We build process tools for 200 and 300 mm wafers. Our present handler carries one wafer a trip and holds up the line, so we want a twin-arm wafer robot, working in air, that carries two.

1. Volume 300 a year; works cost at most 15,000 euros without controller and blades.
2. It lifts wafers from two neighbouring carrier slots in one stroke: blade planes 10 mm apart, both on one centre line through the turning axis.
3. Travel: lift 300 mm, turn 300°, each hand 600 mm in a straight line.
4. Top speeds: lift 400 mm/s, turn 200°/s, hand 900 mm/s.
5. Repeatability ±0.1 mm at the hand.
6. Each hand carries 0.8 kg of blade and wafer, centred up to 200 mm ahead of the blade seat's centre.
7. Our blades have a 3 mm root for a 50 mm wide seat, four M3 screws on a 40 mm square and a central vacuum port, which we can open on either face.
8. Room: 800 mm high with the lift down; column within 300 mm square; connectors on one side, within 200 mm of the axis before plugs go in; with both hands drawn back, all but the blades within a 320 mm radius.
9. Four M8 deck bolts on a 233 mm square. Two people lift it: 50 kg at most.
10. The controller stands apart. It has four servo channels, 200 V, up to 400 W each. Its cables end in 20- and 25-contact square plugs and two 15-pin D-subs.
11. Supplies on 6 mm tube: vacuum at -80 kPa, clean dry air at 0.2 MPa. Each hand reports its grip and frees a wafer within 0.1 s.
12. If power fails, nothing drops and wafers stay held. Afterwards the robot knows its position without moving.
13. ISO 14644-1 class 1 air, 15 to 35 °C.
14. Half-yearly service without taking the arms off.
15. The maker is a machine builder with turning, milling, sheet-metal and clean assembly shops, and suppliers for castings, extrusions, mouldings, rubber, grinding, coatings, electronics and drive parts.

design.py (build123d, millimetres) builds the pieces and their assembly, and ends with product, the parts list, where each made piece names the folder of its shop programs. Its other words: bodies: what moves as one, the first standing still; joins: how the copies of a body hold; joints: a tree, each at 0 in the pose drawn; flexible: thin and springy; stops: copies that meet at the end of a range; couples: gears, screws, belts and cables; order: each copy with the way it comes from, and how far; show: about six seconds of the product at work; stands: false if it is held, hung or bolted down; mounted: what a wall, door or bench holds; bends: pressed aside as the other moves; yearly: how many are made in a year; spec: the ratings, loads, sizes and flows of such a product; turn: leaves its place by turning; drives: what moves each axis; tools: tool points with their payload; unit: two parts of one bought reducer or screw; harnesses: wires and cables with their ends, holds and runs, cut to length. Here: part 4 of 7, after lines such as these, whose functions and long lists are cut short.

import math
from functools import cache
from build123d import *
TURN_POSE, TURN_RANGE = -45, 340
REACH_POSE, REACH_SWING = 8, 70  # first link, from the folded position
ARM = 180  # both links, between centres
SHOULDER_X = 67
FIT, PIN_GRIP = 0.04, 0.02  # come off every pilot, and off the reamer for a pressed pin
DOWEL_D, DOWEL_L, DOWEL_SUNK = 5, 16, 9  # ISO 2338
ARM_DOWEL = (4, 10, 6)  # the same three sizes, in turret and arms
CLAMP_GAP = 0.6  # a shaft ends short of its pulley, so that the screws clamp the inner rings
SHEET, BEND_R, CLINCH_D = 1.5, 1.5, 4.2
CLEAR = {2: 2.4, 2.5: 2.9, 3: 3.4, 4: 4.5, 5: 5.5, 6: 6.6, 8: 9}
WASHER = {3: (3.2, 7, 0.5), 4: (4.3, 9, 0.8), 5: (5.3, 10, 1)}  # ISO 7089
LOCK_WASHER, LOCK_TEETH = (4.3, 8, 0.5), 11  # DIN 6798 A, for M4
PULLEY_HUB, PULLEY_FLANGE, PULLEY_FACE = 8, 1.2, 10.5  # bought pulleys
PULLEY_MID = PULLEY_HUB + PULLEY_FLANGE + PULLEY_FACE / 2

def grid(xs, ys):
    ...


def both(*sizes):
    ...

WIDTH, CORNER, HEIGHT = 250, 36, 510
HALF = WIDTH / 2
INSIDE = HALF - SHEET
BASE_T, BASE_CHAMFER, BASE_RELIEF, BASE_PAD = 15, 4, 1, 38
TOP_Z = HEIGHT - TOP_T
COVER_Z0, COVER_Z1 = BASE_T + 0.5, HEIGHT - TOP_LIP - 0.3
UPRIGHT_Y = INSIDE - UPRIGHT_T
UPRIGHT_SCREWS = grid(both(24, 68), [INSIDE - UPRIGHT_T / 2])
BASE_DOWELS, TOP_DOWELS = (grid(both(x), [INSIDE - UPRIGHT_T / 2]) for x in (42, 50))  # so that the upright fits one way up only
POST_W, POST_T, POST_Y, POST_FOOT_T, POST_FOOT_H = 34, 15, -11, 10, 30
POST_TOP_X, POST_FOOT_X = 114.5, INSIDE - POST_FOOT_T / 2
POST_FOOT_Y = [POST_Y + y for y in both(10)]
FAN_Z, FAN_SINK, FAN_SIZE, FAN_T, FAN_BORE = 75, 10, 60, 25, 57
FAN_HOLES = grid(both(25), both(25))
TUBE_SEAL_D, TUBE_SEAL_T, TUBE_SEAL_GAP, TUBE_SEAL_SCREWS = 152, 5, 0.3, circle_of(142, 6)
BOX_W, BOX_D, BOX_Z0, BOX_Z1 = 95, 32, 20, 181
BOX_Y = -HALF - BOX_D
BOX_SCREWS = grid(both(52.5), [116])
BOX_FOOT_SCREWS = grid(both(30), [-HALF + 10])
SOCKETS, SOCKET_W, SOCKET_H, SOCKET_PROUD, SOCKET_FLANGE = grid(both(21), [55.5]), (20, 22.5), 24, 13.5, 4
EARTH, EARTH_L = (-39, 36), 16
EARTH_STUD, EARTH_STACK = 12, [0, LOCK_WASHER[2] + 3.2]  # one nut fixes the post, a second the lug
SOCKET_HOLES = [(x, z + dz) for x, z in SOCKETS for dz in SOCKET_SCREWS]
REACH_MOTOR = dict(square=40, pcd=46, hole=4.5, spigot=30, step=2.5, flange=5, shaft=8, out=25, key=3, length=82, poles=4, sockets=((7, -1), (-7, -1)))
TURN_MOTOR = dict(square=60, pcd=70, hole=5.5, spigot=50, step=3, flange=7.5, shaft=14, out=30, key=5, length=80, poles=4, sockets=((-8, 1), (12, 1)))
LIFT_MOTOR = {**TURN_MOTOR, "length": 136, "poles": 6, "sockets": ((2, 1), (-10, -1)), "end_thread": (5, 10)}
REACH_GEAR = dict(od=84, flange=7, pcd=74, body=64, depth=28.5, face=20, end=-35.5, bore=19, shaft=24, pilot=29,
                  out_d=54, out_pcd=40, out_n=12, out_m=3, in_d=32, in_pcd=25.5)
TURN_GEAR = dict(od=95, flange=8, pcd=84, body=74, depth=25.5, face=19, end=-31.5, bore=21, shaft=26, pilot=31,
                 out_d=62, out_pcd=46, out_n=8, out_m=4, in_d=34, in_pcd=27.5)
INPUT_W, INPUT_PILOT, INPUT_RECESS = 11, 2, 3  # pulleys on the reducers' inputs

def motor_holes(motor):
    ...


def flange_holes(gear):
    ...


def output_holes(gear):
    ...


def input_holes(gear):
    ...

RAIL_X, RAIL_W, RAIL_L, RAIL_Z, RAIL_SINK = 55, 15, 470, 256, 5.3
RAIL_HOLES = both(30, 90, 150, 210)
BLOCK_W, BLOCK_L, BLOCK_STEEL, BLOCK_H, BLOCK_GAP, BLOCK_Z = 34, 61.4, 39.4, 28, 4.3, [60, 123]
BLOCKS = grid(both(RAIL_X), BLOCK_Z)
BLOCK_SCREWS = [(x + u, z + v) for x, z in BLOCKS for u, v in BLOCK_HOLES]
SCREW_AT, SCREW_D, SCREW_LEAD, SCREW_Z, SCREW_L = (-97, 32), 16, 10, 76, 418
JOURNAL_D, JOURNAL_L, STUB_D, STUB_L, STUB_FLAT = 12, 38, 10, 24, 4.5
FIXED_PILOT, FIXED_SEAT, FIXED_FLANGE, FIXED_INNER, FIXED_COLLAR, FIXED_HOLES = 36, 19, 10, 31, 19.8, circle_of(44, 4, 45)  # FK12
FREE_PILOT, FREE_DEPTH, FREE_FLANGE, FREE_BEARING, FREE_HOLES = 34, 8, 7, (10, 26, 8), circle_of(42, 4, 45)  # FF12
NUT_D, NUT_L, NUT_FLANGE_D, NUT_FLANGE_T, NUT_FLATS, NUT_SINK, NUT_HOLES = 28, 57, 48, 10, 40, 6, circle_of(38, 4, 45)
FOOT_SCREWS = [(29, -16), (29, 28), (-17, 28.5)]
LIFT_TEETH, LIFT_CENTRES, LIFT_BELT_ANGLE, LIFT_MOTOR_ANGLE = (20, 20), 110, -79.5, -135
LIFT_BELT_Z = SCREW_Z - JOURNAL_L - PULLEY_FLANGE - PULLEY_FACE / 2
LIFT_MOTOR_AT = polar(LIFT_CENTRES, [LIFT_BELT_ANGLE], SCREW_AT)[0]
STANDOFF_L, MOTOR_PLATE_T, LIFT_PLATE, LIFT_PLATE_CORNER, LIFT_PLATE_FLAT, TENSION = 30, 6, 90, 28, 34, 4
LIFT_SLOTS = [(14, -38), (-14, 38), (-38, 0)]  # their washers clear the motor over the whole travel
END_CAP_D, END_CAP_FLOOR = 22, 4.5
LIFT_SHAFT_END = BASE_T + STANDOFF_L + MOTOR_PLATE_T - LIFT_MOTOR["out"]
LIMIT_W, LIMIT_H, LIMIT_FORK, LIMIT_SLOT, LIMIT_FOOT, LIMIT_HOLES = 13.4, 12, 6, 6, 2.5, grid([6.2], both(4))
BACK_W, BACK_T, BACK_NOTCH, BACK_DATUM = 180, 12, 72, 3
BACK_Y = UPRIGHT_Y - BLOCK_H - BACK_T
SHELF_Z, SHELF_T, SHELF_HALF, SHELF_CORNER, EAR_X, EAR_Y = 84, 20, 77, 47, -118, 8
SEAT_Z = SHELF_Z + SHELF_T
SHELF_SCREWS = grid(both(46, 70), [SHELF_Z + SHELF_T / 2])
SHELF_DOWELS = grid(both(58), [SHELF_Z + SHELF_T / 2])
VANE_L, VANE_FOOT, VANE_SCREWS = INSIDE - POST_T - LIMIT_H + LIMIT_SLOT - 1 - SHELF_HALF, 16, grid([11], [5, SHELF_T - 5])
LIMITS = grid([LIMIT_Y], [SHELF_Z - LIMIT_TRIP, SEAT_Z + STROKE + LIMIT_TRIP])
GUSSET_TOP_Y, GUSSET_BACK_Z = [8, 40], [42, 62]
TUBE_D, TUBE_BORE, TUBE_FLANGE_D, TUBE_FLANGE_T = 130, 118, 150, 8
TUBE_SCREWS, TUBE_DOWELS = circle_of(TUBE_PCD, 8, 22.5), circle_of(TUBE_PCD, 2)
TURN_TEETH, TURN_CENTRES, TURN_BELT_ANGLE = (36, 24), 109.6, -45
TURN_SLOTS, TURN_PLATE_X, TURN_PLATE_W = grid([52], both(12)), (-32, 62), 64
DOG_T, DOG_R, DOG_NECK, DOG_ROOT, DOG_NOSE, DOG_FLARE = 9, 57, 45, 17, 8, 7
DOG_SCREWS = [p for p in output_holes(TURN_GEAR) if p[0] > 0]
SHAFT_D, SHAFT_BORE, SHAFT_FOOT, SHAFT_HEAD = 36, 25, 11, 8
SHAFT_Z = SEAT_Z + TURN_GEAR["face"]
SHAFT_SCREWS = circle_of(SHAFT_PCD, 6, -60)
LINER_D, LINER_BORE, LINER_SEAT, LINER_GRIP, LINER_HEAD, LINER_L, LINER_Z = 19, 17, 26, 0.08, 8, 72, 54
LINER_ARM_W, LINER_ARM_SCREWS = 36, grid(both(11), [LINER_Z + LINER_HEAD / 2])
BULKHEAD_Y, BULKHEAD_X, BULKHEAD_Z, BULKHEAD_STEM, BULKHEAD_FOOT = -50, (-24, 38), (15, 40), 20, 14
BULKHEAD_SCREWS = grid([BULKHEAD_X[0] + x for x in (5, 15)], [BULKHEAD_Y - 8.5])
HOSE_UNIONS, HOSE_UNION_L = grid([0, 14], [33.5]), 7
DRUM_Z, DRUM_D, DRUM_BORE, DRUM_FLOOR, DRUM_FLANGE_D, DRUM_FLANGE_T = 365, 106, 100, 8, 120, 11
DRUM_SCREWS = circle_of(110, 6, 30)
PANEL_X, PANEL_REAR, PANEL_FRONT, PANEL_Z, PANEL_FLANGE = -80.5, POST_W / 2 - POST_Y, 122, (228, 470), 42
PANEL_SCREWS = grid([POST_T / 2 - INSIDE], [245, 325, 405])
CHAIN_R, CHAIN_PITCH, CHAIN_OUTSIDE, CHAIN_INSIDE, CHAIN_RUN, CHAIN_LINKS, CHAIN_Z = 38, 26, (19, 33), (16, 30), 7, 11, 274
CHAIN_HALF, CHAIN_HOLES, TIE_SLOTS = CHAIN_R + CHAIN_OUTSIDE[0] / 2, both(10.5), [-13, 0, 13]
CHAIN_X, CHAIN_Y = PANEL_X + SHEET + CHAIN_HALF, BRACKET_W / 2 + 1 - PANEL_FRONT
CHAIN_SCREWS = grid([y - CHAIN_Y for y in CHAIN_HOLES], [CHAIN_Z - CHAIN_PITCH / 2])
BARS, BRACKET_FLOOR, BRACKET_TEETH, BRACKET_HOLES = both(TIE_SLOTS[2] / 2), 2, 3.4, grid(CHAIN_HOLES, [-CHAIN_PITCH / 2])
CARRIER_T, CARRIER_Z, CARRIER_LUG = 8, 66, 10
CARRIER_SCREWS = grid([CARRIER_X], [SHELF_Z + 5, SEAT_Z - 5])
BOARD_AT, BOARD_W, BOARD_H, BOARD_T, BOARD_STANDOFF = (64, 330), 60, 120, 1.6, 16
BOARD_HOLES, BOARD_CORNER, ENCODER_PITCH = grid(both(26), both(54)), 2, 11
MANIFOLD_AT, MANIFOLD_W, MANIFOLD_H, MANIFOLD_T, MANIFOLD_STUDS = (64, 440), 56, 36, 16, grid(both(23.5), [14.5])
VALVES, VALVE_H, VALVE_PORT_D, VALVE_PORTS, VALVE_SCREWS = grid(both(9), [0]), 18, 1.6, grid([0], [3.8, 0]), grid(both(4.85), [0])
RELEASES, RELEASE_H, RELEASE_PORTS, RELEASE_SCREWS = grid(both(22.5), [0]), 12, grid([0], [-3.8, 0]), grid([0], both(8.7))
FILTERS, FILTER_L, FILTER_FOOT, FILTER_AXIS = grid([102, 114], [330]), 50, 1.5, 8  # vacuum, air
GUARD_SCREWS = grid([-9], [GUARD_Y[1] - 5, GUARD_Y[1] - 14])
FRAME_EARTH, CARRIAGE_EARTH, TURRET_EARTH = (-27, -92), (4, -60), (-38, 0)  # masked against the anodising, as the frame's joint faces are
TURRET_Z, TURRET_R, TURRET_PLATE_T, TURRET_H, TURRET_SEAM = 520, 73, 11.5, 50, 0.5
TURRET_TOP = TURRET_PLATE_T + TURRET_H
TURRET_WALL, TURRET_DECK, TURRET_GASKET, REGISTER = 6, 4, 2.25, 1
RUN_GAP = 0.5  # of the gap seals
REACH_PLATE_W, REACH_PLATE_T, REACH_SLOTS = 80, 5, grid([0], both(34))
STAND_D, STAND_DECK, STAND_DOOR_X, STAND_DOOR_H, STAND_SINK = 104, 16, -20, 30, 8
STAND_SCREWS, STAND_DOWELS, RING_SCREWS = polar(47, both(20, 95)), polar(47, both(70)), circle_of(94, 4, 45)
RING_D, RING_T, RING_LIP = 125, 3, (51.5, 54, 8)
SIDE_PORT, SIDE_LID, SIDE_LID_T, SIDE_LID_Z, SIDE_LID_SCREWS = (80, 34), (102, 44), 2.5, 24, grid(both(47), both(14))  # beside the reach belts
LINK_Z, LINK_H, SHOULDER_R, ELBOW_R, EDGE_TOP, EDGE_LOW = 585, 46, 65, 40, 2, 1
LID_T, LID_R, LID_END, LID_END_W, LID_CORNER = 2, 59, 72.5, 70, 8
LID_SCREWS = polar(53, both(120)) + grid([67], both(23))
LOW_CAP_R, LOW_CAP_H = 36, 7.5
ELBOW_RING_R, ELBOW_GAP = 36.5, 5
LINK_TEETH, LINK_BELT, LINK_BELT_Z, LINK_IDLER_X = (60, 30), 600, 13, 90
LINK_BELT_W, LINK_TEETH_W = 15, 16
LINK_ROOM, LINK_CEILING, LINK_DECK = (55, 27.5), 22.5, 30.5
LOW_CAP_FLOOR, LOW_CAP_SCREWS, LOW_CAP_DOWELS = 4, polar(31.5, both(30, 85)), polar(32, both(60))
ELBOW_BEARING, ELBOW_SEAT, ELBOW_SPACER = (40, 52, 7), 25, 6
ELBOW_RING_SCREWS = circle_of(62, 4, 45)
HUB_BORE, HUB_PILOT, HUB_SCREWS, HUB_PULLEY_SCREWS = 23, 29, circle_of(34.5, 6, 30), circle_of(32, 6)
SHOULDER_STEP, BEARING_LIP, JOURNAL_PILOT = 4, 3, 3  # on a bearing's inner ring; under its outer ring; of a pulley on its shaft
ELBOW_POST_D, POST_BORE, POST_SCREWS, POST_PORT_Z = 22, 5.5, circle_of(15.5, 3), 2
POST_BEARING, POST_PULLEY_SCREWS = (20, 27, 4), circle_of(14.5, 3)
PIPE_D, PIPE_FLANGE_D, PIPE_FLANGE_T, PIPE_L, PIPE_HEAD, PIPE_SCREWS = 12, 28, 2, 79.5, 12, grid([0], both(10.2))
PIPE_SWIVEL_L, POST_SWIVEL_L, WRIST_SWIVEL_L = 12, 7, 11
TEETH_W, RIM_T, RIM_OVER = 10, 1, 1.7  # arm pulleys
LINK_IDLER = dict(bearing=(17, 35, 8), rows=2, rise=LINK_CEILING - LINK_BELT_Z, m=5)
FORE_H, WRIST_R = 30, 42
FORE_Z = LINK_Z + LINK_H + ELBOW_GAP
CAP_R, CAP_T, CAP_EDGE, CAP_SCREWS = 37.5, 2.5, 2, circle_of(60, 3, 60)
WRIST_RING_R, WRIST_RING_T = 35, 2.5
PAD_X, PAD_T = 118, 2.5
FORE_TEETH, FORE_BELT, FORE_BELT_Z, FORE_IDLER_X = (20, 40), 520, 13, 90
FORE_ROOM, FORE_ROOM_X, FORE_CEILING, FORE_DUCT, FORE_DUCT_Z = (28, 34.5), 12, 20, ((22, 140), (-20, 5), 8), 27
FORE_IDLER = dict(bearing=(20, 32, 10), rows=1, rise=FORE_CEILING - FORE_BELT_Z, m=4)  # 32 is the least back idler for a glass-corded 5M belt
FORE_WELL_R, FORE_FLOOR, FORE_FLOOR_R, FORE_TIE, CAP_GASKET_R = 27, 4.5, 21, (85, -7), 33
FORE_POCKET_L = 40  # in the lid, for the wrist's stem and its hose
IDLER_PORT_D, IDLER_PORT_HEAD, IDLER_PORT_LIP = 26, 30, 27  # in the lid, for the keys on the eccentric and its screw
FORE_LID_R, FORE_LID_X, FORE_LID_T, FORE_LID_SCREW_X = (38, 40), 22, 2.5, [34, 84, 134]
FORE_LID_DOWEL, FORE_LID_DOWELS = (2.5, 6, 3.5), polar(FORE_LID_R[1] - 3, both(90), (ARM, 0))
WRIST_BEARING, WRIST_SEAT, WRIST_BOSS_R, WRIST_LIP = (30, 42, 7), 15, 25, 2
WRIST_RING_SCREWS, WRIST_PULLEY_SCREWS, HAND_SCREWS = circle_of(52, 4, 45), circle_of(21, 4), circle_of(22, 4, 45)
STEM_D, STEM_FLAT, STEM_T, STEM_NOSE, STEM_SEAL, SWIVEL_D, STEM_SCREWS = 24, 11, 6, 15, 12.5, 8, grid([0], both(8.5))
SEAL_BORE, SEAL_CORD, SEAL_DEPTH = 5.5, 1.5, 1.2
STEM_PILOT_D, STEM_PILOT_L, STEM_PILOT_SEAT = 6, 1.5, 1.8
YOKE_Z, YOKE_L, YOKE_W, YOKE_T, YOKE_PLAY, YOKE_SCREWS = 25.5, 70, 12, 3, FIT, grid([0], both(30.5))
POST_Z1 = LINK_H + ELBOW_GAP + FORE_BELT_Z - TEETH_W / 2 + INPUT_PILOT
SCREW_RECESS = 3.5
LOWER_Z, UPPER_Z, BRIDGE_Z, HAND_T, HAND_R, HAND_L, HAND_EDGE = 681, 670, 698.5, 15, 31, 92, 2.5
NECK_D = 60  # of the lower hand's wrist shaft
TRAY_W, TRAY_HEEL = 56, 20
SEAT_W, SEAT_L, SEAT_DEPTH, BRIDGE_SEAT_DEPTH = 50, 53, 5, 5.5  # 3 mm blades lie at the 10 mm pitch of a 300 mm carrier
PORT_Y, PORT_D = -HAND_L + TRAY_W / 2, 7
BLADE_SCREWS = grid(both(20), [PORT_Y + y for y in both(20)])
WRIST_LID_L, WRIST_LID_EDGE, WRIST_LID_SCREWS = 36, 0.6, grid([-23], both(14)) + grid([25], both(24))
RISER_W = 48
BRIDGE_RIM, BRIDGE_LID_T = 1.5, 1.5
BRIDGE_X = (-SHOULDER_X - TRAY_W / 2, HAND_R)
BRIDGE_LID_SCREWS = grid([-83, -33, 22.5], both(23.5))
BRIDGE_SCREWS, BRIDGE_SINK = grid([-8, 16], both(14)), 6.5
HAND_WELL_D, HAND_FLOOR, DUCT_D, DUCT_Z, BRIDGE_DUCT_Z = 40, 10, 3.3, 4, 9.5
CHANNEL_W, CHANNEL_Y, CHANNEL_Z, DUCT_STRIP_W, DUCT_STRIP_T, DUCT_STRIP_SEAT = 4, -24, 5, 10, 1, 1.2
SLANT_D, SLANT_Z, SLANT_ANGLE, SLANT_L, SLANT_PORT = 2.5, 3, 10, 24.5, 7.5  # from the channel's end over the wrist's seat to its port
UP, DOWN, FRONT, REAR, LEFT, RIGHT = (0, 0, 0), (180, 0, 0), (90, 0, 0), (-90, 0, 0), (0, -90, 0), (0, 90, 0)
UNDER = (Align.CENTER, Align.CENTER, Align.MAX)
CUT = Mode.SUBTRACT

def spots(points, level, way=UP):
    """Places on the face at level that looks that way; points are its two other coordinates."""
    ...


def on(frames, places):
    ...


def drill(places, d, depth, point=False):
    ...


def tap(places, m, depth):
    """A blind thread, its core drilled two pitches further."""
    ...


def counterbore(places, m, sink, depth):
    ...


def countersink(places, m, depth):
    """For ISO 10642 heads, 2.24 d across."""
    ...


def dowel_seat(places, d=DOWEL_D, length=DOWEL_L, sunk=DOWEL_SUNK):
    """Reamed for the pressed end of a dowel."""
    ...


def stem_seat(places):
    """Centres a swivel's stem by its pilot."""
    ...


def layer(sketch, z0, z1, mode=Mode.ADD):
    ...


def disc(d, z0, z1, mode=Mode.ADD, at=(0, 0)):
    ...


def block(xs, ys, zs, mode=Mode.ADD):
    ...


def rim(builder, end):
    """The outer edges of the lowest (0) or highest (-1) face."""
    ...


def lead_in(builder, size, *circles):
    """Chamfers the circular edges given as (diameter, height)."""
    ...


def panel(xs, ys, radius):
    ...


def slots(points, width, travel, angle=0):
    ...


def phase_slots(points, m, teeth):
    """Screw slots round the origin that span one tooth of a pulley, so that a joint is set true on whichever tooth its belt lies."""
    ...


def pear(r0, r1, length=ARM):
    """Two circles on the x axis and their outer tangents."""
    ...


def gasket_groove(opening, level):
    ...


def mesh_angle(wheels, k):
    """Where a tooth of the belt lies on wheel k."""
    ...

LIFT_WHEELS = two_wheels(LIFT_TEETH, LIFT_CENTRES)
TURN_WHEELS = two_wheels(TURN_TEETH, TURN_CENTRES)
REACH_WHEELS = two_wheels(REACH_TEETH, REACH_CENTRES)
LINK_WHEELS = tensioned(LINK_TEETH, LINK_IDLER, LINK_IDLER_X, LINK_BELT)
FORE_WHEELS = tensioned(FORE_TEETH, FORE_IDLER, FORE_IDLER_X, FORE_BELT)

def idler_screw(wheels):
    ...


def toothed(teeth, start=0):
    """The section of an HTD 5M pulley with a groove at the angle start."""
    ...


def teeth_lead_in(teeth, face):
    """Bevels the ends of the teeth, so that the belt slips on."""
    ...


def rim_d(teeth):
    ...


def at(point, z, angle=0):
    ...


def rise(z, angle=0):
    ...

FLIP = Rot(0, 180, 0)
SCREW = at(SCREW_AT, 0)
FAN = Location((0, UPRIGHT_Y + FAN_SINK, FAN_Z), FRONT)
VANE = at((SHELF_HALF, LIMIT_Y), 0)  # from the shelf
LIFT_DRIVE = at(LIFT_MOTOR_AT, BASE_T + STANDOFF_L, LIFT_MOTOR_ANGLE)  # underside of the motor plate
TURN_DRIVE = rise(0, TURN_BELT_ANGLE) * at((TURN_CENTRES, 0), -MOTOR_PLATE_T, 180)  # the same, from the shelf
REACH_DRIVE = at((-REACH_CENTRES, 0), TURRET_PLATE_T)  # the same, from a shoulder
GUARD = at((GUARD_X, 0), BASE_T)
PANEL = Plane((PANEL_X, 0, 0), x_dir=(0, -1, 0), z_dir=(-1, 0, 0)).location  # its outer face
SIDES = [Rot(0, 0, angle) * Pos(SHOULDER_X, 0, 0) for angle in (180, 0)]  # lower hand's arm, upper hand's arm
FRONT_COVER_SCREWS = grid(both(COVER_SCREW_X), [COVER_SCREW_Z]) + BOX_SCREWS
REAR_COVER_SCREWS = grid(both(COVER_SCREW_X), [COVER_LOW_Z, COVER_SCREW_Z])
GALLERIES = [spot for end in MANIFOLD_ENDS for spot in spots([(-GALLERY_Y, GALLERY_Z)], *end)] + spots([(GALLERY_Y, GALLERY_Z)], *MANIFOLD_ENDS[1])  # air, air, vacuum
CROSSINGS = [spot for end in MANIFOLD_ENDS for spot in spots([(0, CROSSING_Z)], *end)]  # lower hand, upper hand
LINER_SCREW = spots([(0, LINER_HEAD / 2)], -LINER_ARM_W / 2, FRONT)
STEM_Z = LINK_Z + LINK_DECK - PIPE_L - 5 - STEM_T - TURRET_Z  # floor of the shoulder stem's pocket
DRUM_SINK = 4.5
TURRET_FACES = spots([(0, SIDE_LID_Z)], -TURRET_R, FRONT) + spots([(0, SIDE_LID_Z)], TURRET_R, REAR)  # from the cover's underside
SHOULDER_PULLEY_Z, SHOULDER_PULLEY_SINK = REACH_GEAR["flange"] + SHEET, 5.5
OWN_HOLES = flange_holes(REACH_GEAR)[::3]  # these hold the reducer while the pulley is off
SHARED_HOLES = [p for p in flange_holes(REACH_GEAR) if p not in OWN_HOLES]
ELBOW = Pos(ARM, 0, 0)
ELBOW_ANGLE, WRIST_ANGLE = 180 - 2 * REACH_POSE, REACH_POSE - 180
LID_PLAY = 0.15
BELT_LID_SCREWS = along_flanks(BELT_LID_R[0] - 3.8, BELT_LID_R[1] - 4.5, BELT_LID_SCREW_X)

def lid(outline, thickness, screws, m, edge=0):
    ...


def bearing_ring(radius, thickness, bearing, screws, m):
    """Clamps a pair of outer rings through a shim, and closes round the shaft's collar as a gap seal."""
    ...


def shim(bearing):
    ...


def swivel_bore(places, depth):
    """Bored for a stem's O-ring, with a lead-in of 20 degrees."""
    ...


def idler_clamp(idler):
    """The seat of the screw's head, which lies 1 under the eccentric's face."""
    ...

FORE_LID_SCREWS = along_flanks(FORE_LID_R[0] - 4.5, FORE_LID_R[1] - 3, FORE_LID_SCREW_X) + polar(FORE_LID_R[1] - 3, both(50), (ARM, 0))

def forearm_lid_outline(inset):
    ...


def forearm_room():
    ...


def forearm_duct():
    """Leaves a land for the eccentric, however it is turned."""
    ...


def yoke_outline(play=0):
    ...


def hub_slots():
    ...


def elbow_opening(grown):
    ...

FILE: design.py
def make_forearm():
    _, outer, _ = WRIST_BEARING
    with BuildPart() as arm:
        layer(pear(ELBOW_R, WRIST_R), 0, FORE_H)
        fillet(rim(arm, -1), EDGE_TOP)
        fillet(rim(arm, 0), EDGE_LOW)
        tap(spots(CAP_SCREWS, FORE_H), 2.5, 6.5)
        # belt room and hose duct
        layer(forearm_room(), 0, FORE_CEILING, CUT)
        layer(forearm_duct(), FORE_FLOOR, FORE_DUCT_Z, CUT)
        layer(forearm_lid_outline(0), 0, FORE_LID_T, CUT)
        tap(spots(FORE_LID_SCREWS, FORE_LID_T, DOWN), 2, 6.5)
        dowel_seat(spots(FORE_LID_DOWELS, FORE_LID_T, DOWN), *FORE_LID_DOWEL)
        tap(spots(idler_screw(FORE_WHEELS), FORE_CEILING, DOWN), FORE_IDLER["m"], 6.6)
        # elbow well
        disc(2 * FORE_WELL_R, FORE_FLOOR, FORE_H, CUT)
        gasket_groove(elbow_opening, FORE_H)
        disc(HUB_PILOT, 0, FORE_FLOOR, CUT)
        layer(hub_slots(), 0, FORE_FLOOR, CUT)
        layer(yoke_outline(YOKE_PLAY), YOKE_Z, FORE_H, CUT)
        tap(spots(YOKE_SCREWS, YOKE_Z), 2.5, 6)
        # wrist bearings' bore
        disc(2 * WRIST_BOSS_R, WRIST_SEAT - WRIST_LIP, FORE_CEILING, at=(ARM, 0))
        disc(outer, WRIST_SEAT, FORE_H, CUT, (ARM, 0))
        disc(outer - BEARING_LIP, 0, WRIST_SEAT, CUT, (ARM, 0))
        lead_in(arm, 0.4, (outer, FORE_H))
        tap(on([ELBOW], spots(WRIST_RING_SCREWS, FORE_H)), 2.5, 6.5)
    return arm.part


FORE_LID_SPOTS = [spot for p in FORE_LID_SCREWS for spot in spots([p], -PAD_T * (p[0] > PAD_X), DOWN)]
IDLER_PORT = Location((*FORE_WHEELS[2][:2], 0), DOWN)


def make_forearm_lid():
    """Flush, but for the pad under the wrist that holds the swivel stem."""
    with BuildPart() as plate:
        layer(forearm_lid_outline(LID_PLAY), -PAD_T, FORE_LID_T)
        block((0, PAD_X), both(WRIST_R), (-PAD_T, 0), CUT)
        chamfer(rim(plate, 0), 0.4)
        disc(2 * ELBOW_RING_R + 0.6, 0, FORE_LID_T, CUT)
        layer(slots([(ARM - FORE_POCKET_L / 2, 0)], STEM_D + 2, FORE_POCKET_L), YOKE_T - PAD_T, FORE_LID_T, CUT)
        countersink(FORE_LID_SPOTS, 2, PAD_T + FORE_LID_T)
        countersink(on([ELBOW], spots(STEM_SCREWS, -PAD_T, DOWN)), 2.5, YOKE_T)
        stem_seat([ELBOW * rise(YOKE_T - PAD_T)])
        drill(spots(FORE_LID_DOWELS, FORE_LID_T), FORE_LID_DOWEL[0] + PIN_GRIP, PAD_T + FORE_LID_T)
        drill([IDLER_PORT], IDLER_PORT_D, FORE_LID_T)
        drill([IDLER_PORT], IDLER_PORT_HEAD + RUN_GAP, REGISTER)
    return plate.part


def make_idler_plug():
    """Its face is z = 0."""
    with BuildPart() as plug:
        disc(IDLER_PORT_HEAD, -REGISTER, 0)
        disc(IDLER_PORT_D, -FORE_LID_T, 0)
        with Locations(rise(-FORE_LID_T)):
            Cone(IDLER_PORT_D / 2 - RUN_GAP, IDLER_PORT_LIP / 2, REGISTER, align=UNDER)
        disc(IDLER_PORT_D - 4, -FORE_LID_T - REGISTER, -REGISTER, CUT)
    return plug.part


def make_elbow_cap():
    with BuildPart() as cap:
        disc(2 * CAP_R, 0, CAP_T)
        fillet(rim(cap, -1), CAP_EDGE)
        countersink(spots(CAP_SCREWS, CAP_T), 2.5, CAP_T)
    return cap.part


def make_swivel_yoke():
    """A close fit in the forearm; it centres the elbow's stem."""
    with BuildPart() as yoke:
        add(lid(yoke_outline(), YOKE_T, YOKE_SCREWS + STEM_SCREWS, 2.5))
        disc(STEM_PILOT_D, 0, YOKE_T, CUT)
    return yoke.part


def make_post_pulley():
    """Stands still on the elbow post; its collar keeps the post's bearing down. The belt runs at z = 0."""
    low, high, collar = -TEETH_W / 2, TEETH_W / 2 + RIM_T, INPUT_PILOT + 0.1 - FORE_BELT_Z
    with BuildPart() as pulley:
        layer(toothed(FORE_TEETH[0], mesh_angle(FORE_WHEELS, 0) + ELBOW_ANGLE), low, -low)
        add(teeth_lead_in(FORE_TEETH[0], rise(low) * FLIP), mode=CUT)
        disc(rim_d(FORE_TEETH[0]), -low, high)
        disc(POST_BEARING[0] + 2.4, collar, low)
        disc(POST_BEARING[0] + FIT, collar, low + INPUT_PILOT, CUT)
        disc(ELBOW_POST_D, high - SCREW_RECESS, high, CUT)
        disc(SWIVEL_D + 1, low, high, CUT)
        drill(spots(POST_PULLEY_SCREWS, high), CLEAR[3], high - low)
    return pulley.part


def make_wrist_pulley():
    """A cup round the bearing boss; its collar clamps the inner rings. The belt runs at z = 0."""
    bore, low, collar = WRIST_BEARING[0], -TEETH_W / 2 - RIM_T, WRIST_SEAT - FORE_BELT_Z
    web = collar - JOURNAL_PILOT
    with BuildPart() as pulley:
        disc(rim_d(FORE_TEETH[1]), low, low + RIM_T)
        layer(toothed(FORE_TEETH[1], mesh_angle(FORE_WHEELS, 1) - WRIST_ANGLE), -TEETH_W / 2, TEETH_W / 2)
        disc(2 * WRIST_BOSS_R + 2, web, TEETH_W / 2, CUT)
        disc(bore + SHOULDER_STEP, web, collar)
        disc(bore + FIT, web, collar, CUT)
        disc(SWIVEL_D + 1, low, web, CUT)
        countersink(spots(WRIST_PULLEY_SCREWS, low, DOWN), 3, web - low)
    return pulley.part


def make_wrist_ring():
    return bearing_ring(WRIST_RING_R, WRIST_RING_T, WRIST_BEARING, WRIST_RING_SCREWS, 2.5)


def make_wrist_shim():
    return shim(WRIST_BEARING)


WRIST_SHAFT_Z = WRIST_SEAT - JOURNAL_PILOT + CLAMP_GAP


def wrist_shaft(hand_z, neck):
    """Drilled through for the vacuum; an O-ring seals it to the hand mount."""
    bore, seat = WRIST_BEARING[0], hand_z - FORE_Z - WRIST_SHAFT_Z
    top = seat + REGISTER
    with BuildPart() as shaft:
        disc(bore, 0, top)
        disc(bore + SHOULDER_STEP - FIT, FORE_H - REGISTER - WRIST_SHAFT_Z, top)
        if neck:
            disc(NECK_D, FORE_H + WRIST_RING_T + RUN_GAP - WRIST_SHAFT_Z, seat - 0.2)
        lead_in(shaft, 0.3, (bore, 0), (bore + SHOULDER_STEP - FIT, top))
        swivel_bore(spots([(0, 0)], 0, DOWN), WRIST_SWIVEL_L)
        disc(3, 0, top, CUT)
        disc(SEAL_BORE + 2 * SEAL_CORD, top - SEAL_DEPTH, top, CUT)
        tap(spots(WRIST_PULLEY_SCREWS, 0, DOWN), 3, 6)
        tap(spots(HAND_SCREWS, top), 4, 6.5)
    return shaft.part


def make_lower_wrist_shaft():
    return wrist_shaft(LOWER_Z, neck=True)


def make_upper_wrist_shaft():
    return wrist_shaft(UPPER_Z, neck=False)


# ================================================================ hands
LOWER_PLUGS = spots([(0, DUCT_Z)], SHOULDER_X + TRAY_W / 2, RIGHT) + spots([(SHOULDER_X, DUCT_Z)], -HAND_L, FRONT)
BRIDGE_PLUGS = spots([(0, BRIDGE_DUCT_Z)], BRIDGE_X[0], LEFT)


def duct(mouth, length):
    """A vacuum drilling, closed by an M4 plug."""
    drill([mouth], DUCT_D, length + 2.5, point=True)
    drill([mouth], 4, 6)


def hand_slots():
    return phase_slots(HAND_SCREWS, 4, FORE_TEETH[1])


def wrist_socket(angle, port):
    """Register, vacuum port, screw well and lid threads of a hand mount whose lid points at angle."""
    disc(WRIST_BEARING[0] + SHOULDER_STEP, 0, REGISTER, CUT)
    disc(3, 0, port, CUT)
    disc(HAND_WELL_D, HAND_FLOOR, HAND_T, CUT)
    layer(hand_slots(), 0, HAND_FLOOR, CUT)
    tap(on([rise(0, angle)], spots(WRIST_LID_SCREWS, HAND_T)), 2, 5)


def seat_outline():
    return panel(both(SEAT_W / 2), (-2 * HAND_L, SEAT_L - HAND_L), 2)


def blade_seat(face, depth, thread, port):
    """A recess open to the front, with its vacuum port and four M3 threads; face lies on the centre line, level with the wrist."""
    floor = face * rise(-depth)
    extrude(face * seat_outline(), -depth, mode=CUT)
    drill(on([floor], spots([(0, PORT_Y)], 0)), PORT_D, 0.8)
    drill(on([floor], spots([(0, PORT_Y)], 0)), 3, port, point=True)
    drill(on([floor], spots(BLADE_SCREWS, 0)), 3, thread)


def make_lower_hand_mount():
    near, far = SHOULDER_X - TRAY_W / 2, SHOULDER_X + TRAY_W / 2
    with BuildPart() as mount:
        with BuildSketch() as outline:
            with BuildLine():
                Polyline((0, -HAND_R), (near, -HAND_R), (near, -HAND_L), (far, -HAND_L), (far, HAND_R), (0, HAND_R))
                ThreePointArc((0, HAND_R), (-HAND_R, 0), (0, -HAND_R))
            make_face()
            fillet(outline.vertices().group_by(Axis.Y)[0], HAND_EDGE)
            fillet(outline.vertices().sort_by_distance((near, -HAND_R))[0], 3)  # room for the cutter
            fillet(outline.vertices().filter_by(lambda v: v.X > 1 and v.Y > 0), TRAY_HEEL)
        extrude(amount=HAND_T)
        with BuildSketch(Plane.YZ.offset(near)):
            Polygon((-HAND_L, HAND_T), (-HAND_L, HAND_T - HAND_EDGE), (HAND_EDGE - HAND_L, HAND_T), align=None)
        extrude(amount=TRAY_W, dir=(1, 0, 0), mode=CUT)
        wrist_socket(0, DUCT_Z)
        duct(LOWER_PLUGS[0], far)
        duct(LOWER_PLUGS[1], HAND_L)
        drill(spots([(SHOULDER_X, HAND_EDGE)], HAND_R, REAR), 2.5, 3, point=True)  # marks the centre line
        blade_seat(at((SHOULDER_X, 0), HAND_T), SEAT_DEPTH, HAND_T - SEAT_DEPTH, HAND_T - SEAT_DEPTH - DUCT_Z)
    return mount.part


def channel(width):
    return slots([(0, (PORT_Y + CHANNEL_Y) / 2)], width, CHANNEL_Y - PORT_Y, 90)


SLANT = Location((0, CHANNEL_Y, SLANT_Z), (90 + SLANT_ANGLE, 0, 0))


def make_upper_hand_mount():
    top = BRIDGE_Z - UPPER_Z
    with BuildPart() as mount:
        disc(2 * HAND_R, 0, HAND_T)
        block(both(HAND_R), (-HAND_L, 0), (0, HAND_T))
        block((HAND_R - RISER_W, HAND_R), (-HAND_L, TRAY_W - HAND_L), (HAND_T, top))
        fillet(mount.edges().filter_by(Axis.Z).group_by(Axis.Y)[0].group_by(Axis.X)[-1], HAND_EDGE)
        wrist_socket(-90, SLANT_PORT)
        layer(channel(DUCT_STRIP_W), 0, DUCT_STRIP_SEAT, CUT)
        layer(channel(CHANNEL_W), 0, CHANNEL_Z, CUT)
        drill([SLANT], SLANT_D, SLANT_L, point=True)
        riser = at((0, PORT_Y), top)
        drill([riser], 3, top - DUCT_Z)
        drill([riser], SEAL_BORE + 2 * SEAL_CORD, SEAL_DEPTH)
        tap(on([riser], spots(BRIDGE_SCREWS, 0)), 4, 9)
    return mount.part


def make_duct_strip():
    """Bonded over the vacuum channel under the upper hand mount, sunk and clear of the wrist's seat."""
    with BuildPart() as strip:
        layer(channel(DUCT_STRIP_W - 2 * LID_PLAY), 0, DUCT_STRIP_T)
    return strip.part


def bridge_lid_outline(inset):
    inset += BRIDGE_RIM
    return panel((BRIDGE_X[0] + inset, BRIDGE_X[1] - inset), both(TRAY_W / 2 - inset), 5 - inset)


def make_hand_bridge():
    """Reaches from the riser over the lower hand; its blade hangs in the seat underneath."""
    floor = HAND_T - BRIDGE_LID_T
    with BuildPart() as bridge:
        with BuildSketch() as outline:
            with Locations((sum(BRIDGE_X) / 2, 0)):
                Rectangle(BRIDGE_X[1] - BRIDGE_X[0], TRAY_W)
            fillet(outline.vertices().filter_by(lambda v: v.X < 0 or v.Y < 0), HAND_EDGE)
        extrude(amount=HAND_T)
        layer(bridge_lid_outline(0), floor, HAND_T, CUT)
        tap(spots(BRIDGE_LID_SCREWS, floor), 2, 4.5)
        counterbore(spots(BRIDGE_SCREWS, HAND_T), 4, BRIDGE_SINK, HAND_T)
        duct(BRIDGE_PLUGS[0], -BRIDGE_X[0])
        disc(3, 0, BRIDGE_DUCT_Z, CUT)
        blade_seat(at((-SHOULDER_X, -PORT_Y), 0) * FLIP, BRIDGE_SEAT_DEPTH, floor - BRIDGE_SEAT_DEPTH, BRIDGE_DUCT_Z - BRIDGE_SEAT_DEPTH)
    return bridge.part


def make_bridge_lid():
    return lid(bridge_lid_outline(LID_PLAY), BRIDGE_LID_T, BRIDGE_LID_SCREWS, 2)


def make_wrist_lid():
    with BuildSketch() as outline:
        Circle(HAND_R)
        Rectangle(WRIST_LID_L - LID_PLAY, 2 * HAND_R, align=(Align.MIN, Align.CENTER))
    return lid(outline.sketch, LID_T, WRIST_LID_SCREWS, 2, edge=WRIST_LID_EDGE)


# ================================================================ where each copy stands
STRIPS = [rise(COVER_Z0, angle) * Pos(HALF, 0, 0) for angle in (180, 0)]
SHELF = rise(SHELF_Z)
TURN_SHAFT = rise(SHAFT_Z, TURN_POSE)
TURRET = rise(TURRET_Z, TURN_POSE)
SHOULDERS = on([TURRET], SIDES)
STANDS = on(SHOULDERS, [rise(TURRET_PLATE_T)])
SIDE_LIDS = on([TURRET * rise(TURRET_PLATE_T)], TURRET_FACES)
GEARS = on(SHOULDERS, [rise(TURRET_TOP)])
LINKS = on(SHOULDERS, [rise(LINK_Z - TURRET_Z, REACH_POSE)])
ELBOWS = on(LINKS, [ELBOW])
HUBS = on(ELBOWS, [rise(0, ELBOW_ANGLE)])
FOREARMS = on(HUBS, [rise(FORE_Z - LINK_Z)])
FORE_ENDS = on(FOREARMS, [ELBOW])
WRISTS = on(FORE_ENDS, [rise(0, WRIST_ANGLE)])
LOWER_HAND, UPPER_HAND = WRISTS[0] * rise(LOWER_Z - FORE_Z, 180), WRISTS[1] * rise(UPPER_Z - FORE_Z)
BRIDGE = UPPER_HAND * at((0, PORT_Y), BRIDGE_Z - UPPER_Z)
HAND_PORTS = [LOWER_HAND * at((SHOULDER_X, PORT_Y), HAND_T - SEAT_DEPTH), BRIDGE * at((-SHOULDER_X, 0), BRIDGE_SEAT_DEPTH) * FLIP]
WRIST_LIDS = [LOWER_HAND * rise(HAND_T), UPPER_HAND * rise(HAND_T, -90)]
LINK_IDLERS, FORE_IDLERS = on(LINKS, [at(LINK_WHEELS[2][:2], LINK_BELT_Z)]), on(FOREARMS, [at(FORE_WHEELS[2][:2], FORE_BELT_Z)])
ELBOW_PAIR = [rise(ELBOW_SEAT), rise(ELBOW_SEAT + ELBOW_BEARING[2] + ELBOW_SPACER)]
WRIST_PAIR = [rise(WRIST_SEAT), rise(WRIST_SEAT + WRIST_BEARING[2])]
SHOULDER_STEMS = on(SHOULDERS, [rise(STEM_Z, 90)])
ELBOW_STEMS = on(FOREARMS, spots([(0, 0)], YOKE_Z, DOWN))
WRIST_STEMS = on(FORE_ENDS, [rise(YOKE_T - PAD_T, 180)])
STEMS = SHOULDER_STEMS + ELBOW_STEMS + WRIST_STEMS
BRACKETS = [PANEL * at((-CHAIN_Y, CHAIN_Z), -SHEET) * FLIP,  # fixed and moving
            PANEL * at((-CHAIN_Y, CHAIN_Z - CHAIN_RUN * CHAIN_PITCH), -SHEET - 2 * CHAIN_HALF)]
BOARD, MANIFOLD = PANEL * at(BOARD_AT, BOARD_STANDOFF - SHEET), PANEL * at(MANIFOLD_AT, 0)
LIMIT_SENSORS = spots(LIMITS, INSIDE - POST_T, LEFT)
GUIDE_BLOCKS = [spot * rise(0, 180 * (z == BLOCK_Z[0])) for spot, (_, z) in zip(spots(BLOCKS, UPRIGHT_Y, FRONT), BLOCKS)]  # nipples outward

BALL_NUT = SCREW * rise(SEAT_Z - NUT_SINK)
EARTH_SEATS = [seat for lift in EARTH_STACK for seat in spots([EARTH], BOX_Y + SHEET + lift, REAR)]
BONDS = {"Frame": at(FRAME_EARTH, BASE_T), "Carriage": at(CARRIAGE_EARTH, SHELF_Z) * FLIP, "Turret": rise(DRUM_Z, TURN_POSE) * at(TURRET_EARTH, DRUM_FLOOR)}

LIFT_FLANGE = LIFT_DRIVE * rise(MOTOR_PLATE_T) * FLIP
TURN_FLANGE = SHELF * TURN_DRIVE * rise(MOTOR_PLATE_T) * FLIP
REACH_FLANGES = on(SHOULDERS, [REACH_DRIVE])
LIFT_BELT = SCREW * rise(LIFT_BELT_Z, LIFT_BELT_ANGLE)
INPUT_BELT_Z = INPUT_PILOT - INPUT_W / 2
TURN_BELT = rise(SEAT_Z + TURN_GEAR["end"] + INPUT_BELT_Z, TURN_BELT_ANGLE)
REACH_BELTS = on(GEARS, [rise(REACH_GEAR["end"] + INPUT_BELT_Z, 180)])


def in_mesh(belt, wheels, k):
    """On wheel k's axis at the belt's height, with +x at a tooth."""
    return belt * at(wheels[k][:2], 0, mesh_angle(wheels, k))


def level_with(place, other):
    return place * rise(other.position.Z - place.position.Z)


SCREW_WHEEL, LIFT_WHEEL = in_mesh(LIFT_BELT, LIFT_WHEELS, 0) * rise(0, 180), in_mesh(LIFT_BELT, LIFT_WHEELS, 1)
TURN_INPUT, TURN_WHEEL = in_mesh(TURN_BELT, TURN_WHEELS, 0) * rise(-INPUT_BELT_Z), in_mesh(TURN_BELT, TURN_WHEELS, 1)
REACH_INPUTS = [in_mesh(belt, REACH_WHEELS, 0) * rise(-INPUT_BELT_Z) for belt in REACH_BELTS]
REACH_ROTORS = [in_mesh(belt, REACH_WHEELS, 1) for belt in REACH_BELTS]
HUB_DOWN, HUB_UP = rise(-PULLEY_MID), FLIP * rise(-PULLEY_MID)
INPUT_SCREW_Z = INPUT_PILOT - INPUT_W + INPUT_RECESS


def on_box(points, out=0):
    return spots(points, BOX_Y - out, FRONT)


def set_screw(pulleys, tip):
    return on(pulleys, spots([(0, PULLEY_HUB / 2)], tip + 5, RIGHT))


def washered(name, m, length, places):
    return {f"{name} washer": (f"ISO7089 M{m}", places), f"{name} screw": (f"ISO4762 M{m}x{length}", on(places, [rise(WASHER[m][2])]))}


def dowels(places, d=DOWEL_D, length=DOWEL_L, sunk=DOWEL_SUNK):
    return f"ISO2338 {d}x{length}", on(places, [rise(-sunk)])


# Screws on what moves, set screws and the screw's lock nut go in with low-outgassing threadlocker; the plugs with thread sealant.
FASTENERS = {
    "Upright foot screw": ("ISO4762 M6x20", spots(UPRIGHT_SCREWS, BASE_RELIEF + 6.5, DOWN)),
    "Post foot screw": ("ISO4762 M5x20", spots(grid(both(POST_FOOT_X), POST_FOOT_Y), BASE_RELIEF + 6, DOWN)),
    "Screw foot screw": ("ISO4762 M5x20", on([SCREW], spots(FOOT_SCREWS, BASE_RELIEF + 6, DOWN))),
    "Upright top screw": ("ISO4762 M5x16", spots(UPRIGHT_SCREWS, HEIGHT - 5.5)),
    "Post top screw": ("ISO10642 M4x20", spots(grid(both(POST_TOP_X), [0]), HEIGHT)),
    "Base dowel": dowels(spots(BASE_DOWELS, BASE_T)),
    "Top dowel": dowels(spots(TOP_DOWELS, TOP_Z)),
    "Shelf dowel": dowels(spots(SHELF_DOWELS, BACK_Y, REAR)),
    "Tube dowel": dowels(spots(TUBE_DOWELS, SEAT_Z)),
    "Tube seal screw": ("ISO10642 M3x10", spots(TUBE_SEAL_SCREWS, TOP_Z + REGISTER - TUBE_SEAL_T, DOWN)),
    "Limit sensor screw": ("ISO4762 M3x8", on(LIMIT_SENSORS, spots(LIMIT_HOLES, LIMIT_FOOT))),
    "Vane screw": ("ISO4762 M3x8", on([SHELF * VANE], spots(VANE_SCREWS, SHEET, RIGHT))),
    "Rail screw": ("ISO4762 M4x16", spots(grid(both(RAIL_X), [RAIL_Z + z for z in RAIL_HOLES]), UPRIGHT_Y - RAIL_W + RAIL_SINK, FRONT)),
    "Fan screw": ("ISO4762 M4x30", on([FAN], spots(FAN_HOLES, FAN_T))),
    "Fixed support screw": ("ISO4762 M4x20", on([SCREW], spots(FIXED_HOLES, SCREW_Z - FIXED_SEAT - FIXED_FLANGE, DOWN))),
    "Free support screw": ("ISO4762 M4x12", on([SCREW], spots(FREE_HOLES, TOP_Z - FREE_FLANGE, DOWN))),
    "Ball nut screw": ("ISO4762 M5x20", on([SCREW], spots(NUT_HOLES, SEAT_Z - NUT_SINK + NUT_FLANGE_T))),
    "Lift motor screw": ("ISO4762 M5x14", on([LIFT_FLANGE], spots(motor_holes(LIFT_MOTOR), -LIFT_MOTOR["flange"], DOWN))),
    **washered("Lift plate", 4, 14, on([LIFT_DRIVE], spots(LIFT_SLOTS, MOTOR_PLATE_T))),
    "Screw pulley set screw": ("ISO4026 M4x5", set_screw([SCREW_WHEEL * HUB_DOWN], STUB_FLAT)),
    "Lift pulley set screw": ("ISO4026 M4x5", set_screw([LIFT_WHEEL * HUB_UP], LIFT_MOTOR["shaft"] / 2)),
    "Pulley cap screw": ("ISO10642 M5x12", spots([LIFT_MOTOR_AT], LIFT_SHAFT_END - END_CAP_FLOOR, DOWN)),
    "Turn pulley set screw": ("ISO4026 M4x5", set_screw([TURN_WHEEL * HUB_DOWN], TURN_MOTOR["shaft"] / 2)),
    "Reach pulley set screw": ("ISO4026 M4x5", set_screw(on(REACH_ROTORS, [HUB_UP]), REACH_MOTOR["shaft"] / 2)),
    "Guide block screw": ("ISO4762 M4x12", spots(BLOCK_SCREWS, BACK_Y + 4.5, FRONT)),
    "Shelf screw": ("ISO4762 M6x16", spots(SHELF_SCREWS, BACK_Y + BACK_T - 6.5, REAR)),
    "Gusset back screw": ("ISO4762 M5x16", spots(grid(both(RAIL_X), GUSSET_BACK_Z), BACK_Y + BACK_T - 5.5, REAR)),
    "Gusset top screw": ("ISO4762 M5x25", spots(grid(both(RAIL_X), GUSSET_TOP_Y), SEAT_Z - 5.5)),
    "Tube screw": ("ISO4762 M4x16", spots(TUBE_SCREWS, SEAT_Z + TUBE_FLANGE_T)),
    "Turn reducer screw": ("ISO4762 M3x16", spots(flange_holes(TURN_GEAR), SEAT_Z + TURN_GEAR["flange"])),
    "Turn input screw": ("ISO4762 M3x10", on([TURN_INPUT], spots(input_holes(TURN_GEAR), INPUT_SCREW_Z, DOWN))),
    "Turn motor screw": ("ISO4762 M5x14", on([TURN_FLANGE], spots(motor_holes(TURN_MOTOR), -TURN_MOTOR["flange"], DOWN))),
    **washered("Turn plate", 5, 16, on([SHELF * TURN_DRIVE], spots(TURN_SLOTS, 0, DOWN))),
    "Turn output screw": ("ISO4762 M4x16", on([TURN_SHAFT * rise(0, 180)], spots(DOG_SCREWS, SHAFT_FOOT))),
    "Turn dog screw": ("ISO4762 M4x25", on([TURN_SHAFT], spots(DOG_SCREWS, SHAFT_FOOT + DOG_T))),
    "Liner set screw": ("ISO4026 M3x6", on([rise(LINER_Z)], LINER_SCREW)),
    "Liner arm screw": ("ISO4762 M4x16", spots(LINER_ARM_SCREWS, BACK_Y + BACK_T - 4.5, REAR)),
    "Drum floor screw": ("ISO4762 M4x16", on([rise(DRUM_Z, TURN_POSE)], spots(SHAFT_SCREWS[:2], DRUM_FLOOR + SHEET) + spots(SHAFT_SCREWS[2:], DRUM_FLOOR))),
    "Turret plate screw": ("ISO4762 M4x12", on([TURRET], spots(DRUM_SCREWS, TURRET_PLATE_T - DRUM_SINK))),
    "Reach motor screw": ("ISO4762 M4x10", on(REACH_FLANGES, spots(motor_holes(REACH_MOTOR), -REACH_MOTOR["flange"], DOWN))),
    **washered("Reach plate", 4, 14, on(REACH_FLANGES, spots(REACH_SLOTS, REACH_PLATE_T))),
    "Stand dowel": dowels(on(STANDS, spots(STAND_DOWELS, 0)), *ARM_DOWEL),
    "Stand screw": ("ISO4762 M4x45", on(GEARS, spots(STAND_SCREWS, -TURRET_DECK - STAND_SINK))),
    "Reach reducer screw": ("ISO4762 M3x16", on(GEARS, spots(OWN_HOLES, REACH_GEAR["flange"]))),
    "Reach input screw": ("ISO4762 M3x10", on(REACH_INPUTS, spots(input_holes(REACH_GEAR), INPUT_SCREW_Z, DOWN))),
    "Shoulder ring screw": ("ISO10642 M3x12", on(GEARS, spots(RING_SCREWS, RING_T))),
    "Side lid screw": ("ISO10642 M2.5x6", on(SIDE_LIDS, spots(SIDE_LID_SCREWS, SIDE_LID_T))),
    "Shoulder pulley screw": ("ISO4762 M3x25", on(GEARS, spots(SHARED_HOLES, SHOULDER_PULLEY_Z + LINK_TEETH_W - SHOULDER_PULLEY_SINK))),
    "Shoulder stem screw": ("ISO10642 M2.5x10", on(SHOULDER_STEMS, spots(STEM_SCREWS, REGISTER - STEM_Z, DOWN))),
    "Link screw": ("ISO4762 M3x18", on(LINKS, spots(output_holes(REACH_GEAR), LINK_DECK))),
    "Pipe screw": ("ISO4762 M2.5x8", on(LINKS, spots(PIPE_SCREWS, LINK_DECK + PIPE_FLANGE_T))),
    "Link lid screw": ("ISO10642 M3x8", on(LINKS, spots(LID_SCREWS, LINK_H))),
    "Belt lid screw": ("ISO10642 M2.5x6", on(LINKS, spots(BELT_LID_SCREWS, 0, DOWN))),
    "Link idler screw": ("ISO4762 M5x25", on(LINK_IDLERS, idler_clamp(LINK_IDLER))),
    "Elbow ring screw": ("ISO10642 M3x10", on(ELBOWS, spots(ELBOW_RING_SCREWS, LINK_H + ELBOW_GAP - RUN_GAP))),
    "Lower cap dowel": dowels(on(ELBOWS, spots(LOW_CAP_DOWELS, 0, DOWN)), *ARM_DOWEL),
    "Lower cap screw": ("ISO10642 M3x12", on(ELBOWS, spots(LOW_CAP_SCREWS, -LOW_CAP_H, DOWN))),
    "Elbow post screw": ("ISO10642 M3x10", on(ELBOWS, spots(POST_SCREWS, -LOW_CAP_H, DOWN))),
    "Post pulley screw": ("ISO4762 M3x12", on(ELBOWS, spots(POST_PULLEY_SCREWS, POST_Z1 - INPUT_PILOT + TEETH_W + RIM_T - SCREW_RECESS))),
    "Elbow pulley screw": ("ISO4762 M3x16", on(HUBS, spots(HUB_PULLEY_SCREWS, LINK_BELT_Z - LINK_TEETH_W / 2 + SCREW_RECESS, DOWN))),
    "Forearm screw": ("ISO4762 M3x10", on(FOREARMS, spots(HUB_SCREWS, FORE_FLOOR))),
    "Forearm idler screw": ("ISO4762 M4x14", on(FORE_IDLERS, idler_clamp(FORE_IDLER))),
    "Forearm lid screw": ("ISO10642 M2x8", on(FOREARMS, FORE_LID_SPOTS)),
    "Forearm lid dowel": dowels(on(FOREARMS, spots(FORE_LID_DOWELS, FORE_LID_T, DOWN)), *FORE_LID_DOWEL),
    "Yoke screw": ("ISO10642 M2.5x8", on(FOREARMS, spots(YOKE_SCREWS, YOKE_Z + YOKE_T))),
    "Elbow stem screw": ("ISO10642 M2.5x8", on(ELBOW_STEMS, spots(STEM_SCREWS, -YOKE_T, DOWN))),
    "Wrist stem screw": ("ISO10642 M2.5x8", on(WRIST_STEMS, spots(STEM_SCREWS, -YOKE_T, DOWN))),
    "Elbow cap screw": ("ISO10642 M2.5x8", on(FOREARMS, spots(CAP_SCREWS, FORE_H + CAP_T))),
    "Wrist ring screw": ("ISO10642 M2.5x8", on(FORE_ENDS, spots(WRIST_RING_SCREWS, FORE_H + WRIST_RING_T))),
    "Wrist pulley screw": ("ISO10642 M3x10", on(WRISTS, spots(WRIST_PULLEY_SCREWS, FORE_BELT_Z - TEETH_W / 2 - RIM_T, DOWN))),
    "Hand screw": ("ISO4762 M4x14", on([LOWER_HAND, UPPER_HAND], spots(HAND_SCREWS, HAND_FLOOR))),
    "Wrist lid screw": ("ISO10642 M2x6", on(WRIST_LIDS, spots(WRIST_LID_SCREWS, LID_T))),
    "Bridge screw": ("ISO4762 M4x16", on([BRIDGE], spots(BRIDGE_SCREWS, HAND_T - BRIDGE_SINK))),
    "Bridge lid screw": ("ISO10642 M2x5", on([BRIDGE], spots(BRIDGE_LID_SCREWS, HAND_T))),
    "Lower duct plug": ("ISO4026 M4x4", on(on([LOWER_HAND], LOWER_PLUGS), [rise(-0.5)])),
    "Bridge duct plug": ("ISO4026 M4x4", on(on([BRIDGE], BRIDGE_PLUGS), [rise(-0.5)])),
    "Carrier screw": ("ISO4762 M4x20", spots(CARRIER_SCREWS, -SHELF_HALF - CARRIER_LUG, FRONT)),
    "Plug bracket screw": ("ISO4762 M4x8", spots(BULKHEAD_SCREWS, SHELF_Z - SHEET, DOWN)),
    "Hose union nut": ("ISO4032 M5", spots(HOSE_UNIONS, BULKHEAD_Y + SHEET / 2, REAR)),
    "Panel screw": ("ISO4762 M4x10", spots(PANEL_SCREWS, -PANEL_REAR - SHEET, FRONT)),
    "Chain screw": ("ISO10642 M3x8", on(BRACKETS[:1], spots(BRACKET_HOLES, BRACKET_FLOOR))),
    "Bracket screw": ("ISO10642 M3x8", on(BRACKETS[1:], spots(BRACKET_HOLES, BRACKET_FLOOR))),
    "Chain nut": ("ISO4032 M3", on([PANEL], spots(CHAIN_SCREWS, 0))),
    "Board standoff": (f"STANDOFF M3x{BOARD_STANDOFF}", on([BOARD], spots(BOARD_HOLES, -BOARD_STANDOFF))),
    "Board screw": ("ISO4762 M3x6", on([BOARD], spots(BOARD_HOLES, BOARD_T))),
    "Manifold stud": ("STUD M3x25", on([MANIFOLD], spots(MANIFOLD_STUDS, -SHEET))),
    "Manifold nut": ("ISO4032 M3", on([MANIFOLD], spots(MANIFOLD_STUDS, MANIFOLD_T))),
    "Manifold plug": ("ISO4026 M4x4", on(on([MANIFOLD], GALLERIES + CROSSINGS), [rise(-0.5)])),
    "Valve screw": ("ISO4762 M3x25", on(on([MANIFOLD], spots(VALVES, MANIFOLD_T)), spots(VALVE_SCREWS, VALVE_H))),
    "Release valve screw": ("ISO4762 M2x16", on(on([MANIFOLD], spots(RELEASES, MANIFOLD_T)), spots(RELEASE_SCREWS, RELEASE_H))),
    "Filter stud": ("STUD M3x6", on([PANEL], spots(FILTERS, -SHEET))),
    "Filter nut": ("ISO4032 M3", on([PANEL], spots(FILTERS, FILTER_FOOT))),
    "Earth nut": ("ISO4032 M4", on(EARTH_SEATS, [rise(LOCK_WASHER[2])])),
    **{f"{name} earth screw": ("ISO4762 M4x8", [seat * rise(LOCK_WASHER[2])]) for name, seat in BONDS.items()},
    "Guard screw": ("ISO4762 M4x8", on([GUARD], spots(GUARD_SCREWS, SHEET))),
    "Socket nut": ("CLINCH M2.5", spots(SOCKET_HOLES, BOX_Y + SHEET, REAR)),
    "Socket screw": ("ISO4762 M2.5x8", on_box(SOCKET_HOLES, SOCKET_FLANGE)),
    "Cover nut": ("CLINCH M3", spots(BOX_SCREWS, 2 * SHEET - HALF, REAR)),
    "Box foot screw": ("ISO4762 M4x14", spots(BOX_FOOT_SCREWS, BOX_Z0 + SHEET)),
    **washered("Front cover", 3, 8, spots(FRONT_COVER_SCREWS, -HALF, FRONT)),
    **washered("Rear cover", 3, 8, spots(REAR_COVER_SCREWS, HALF, REAR)),
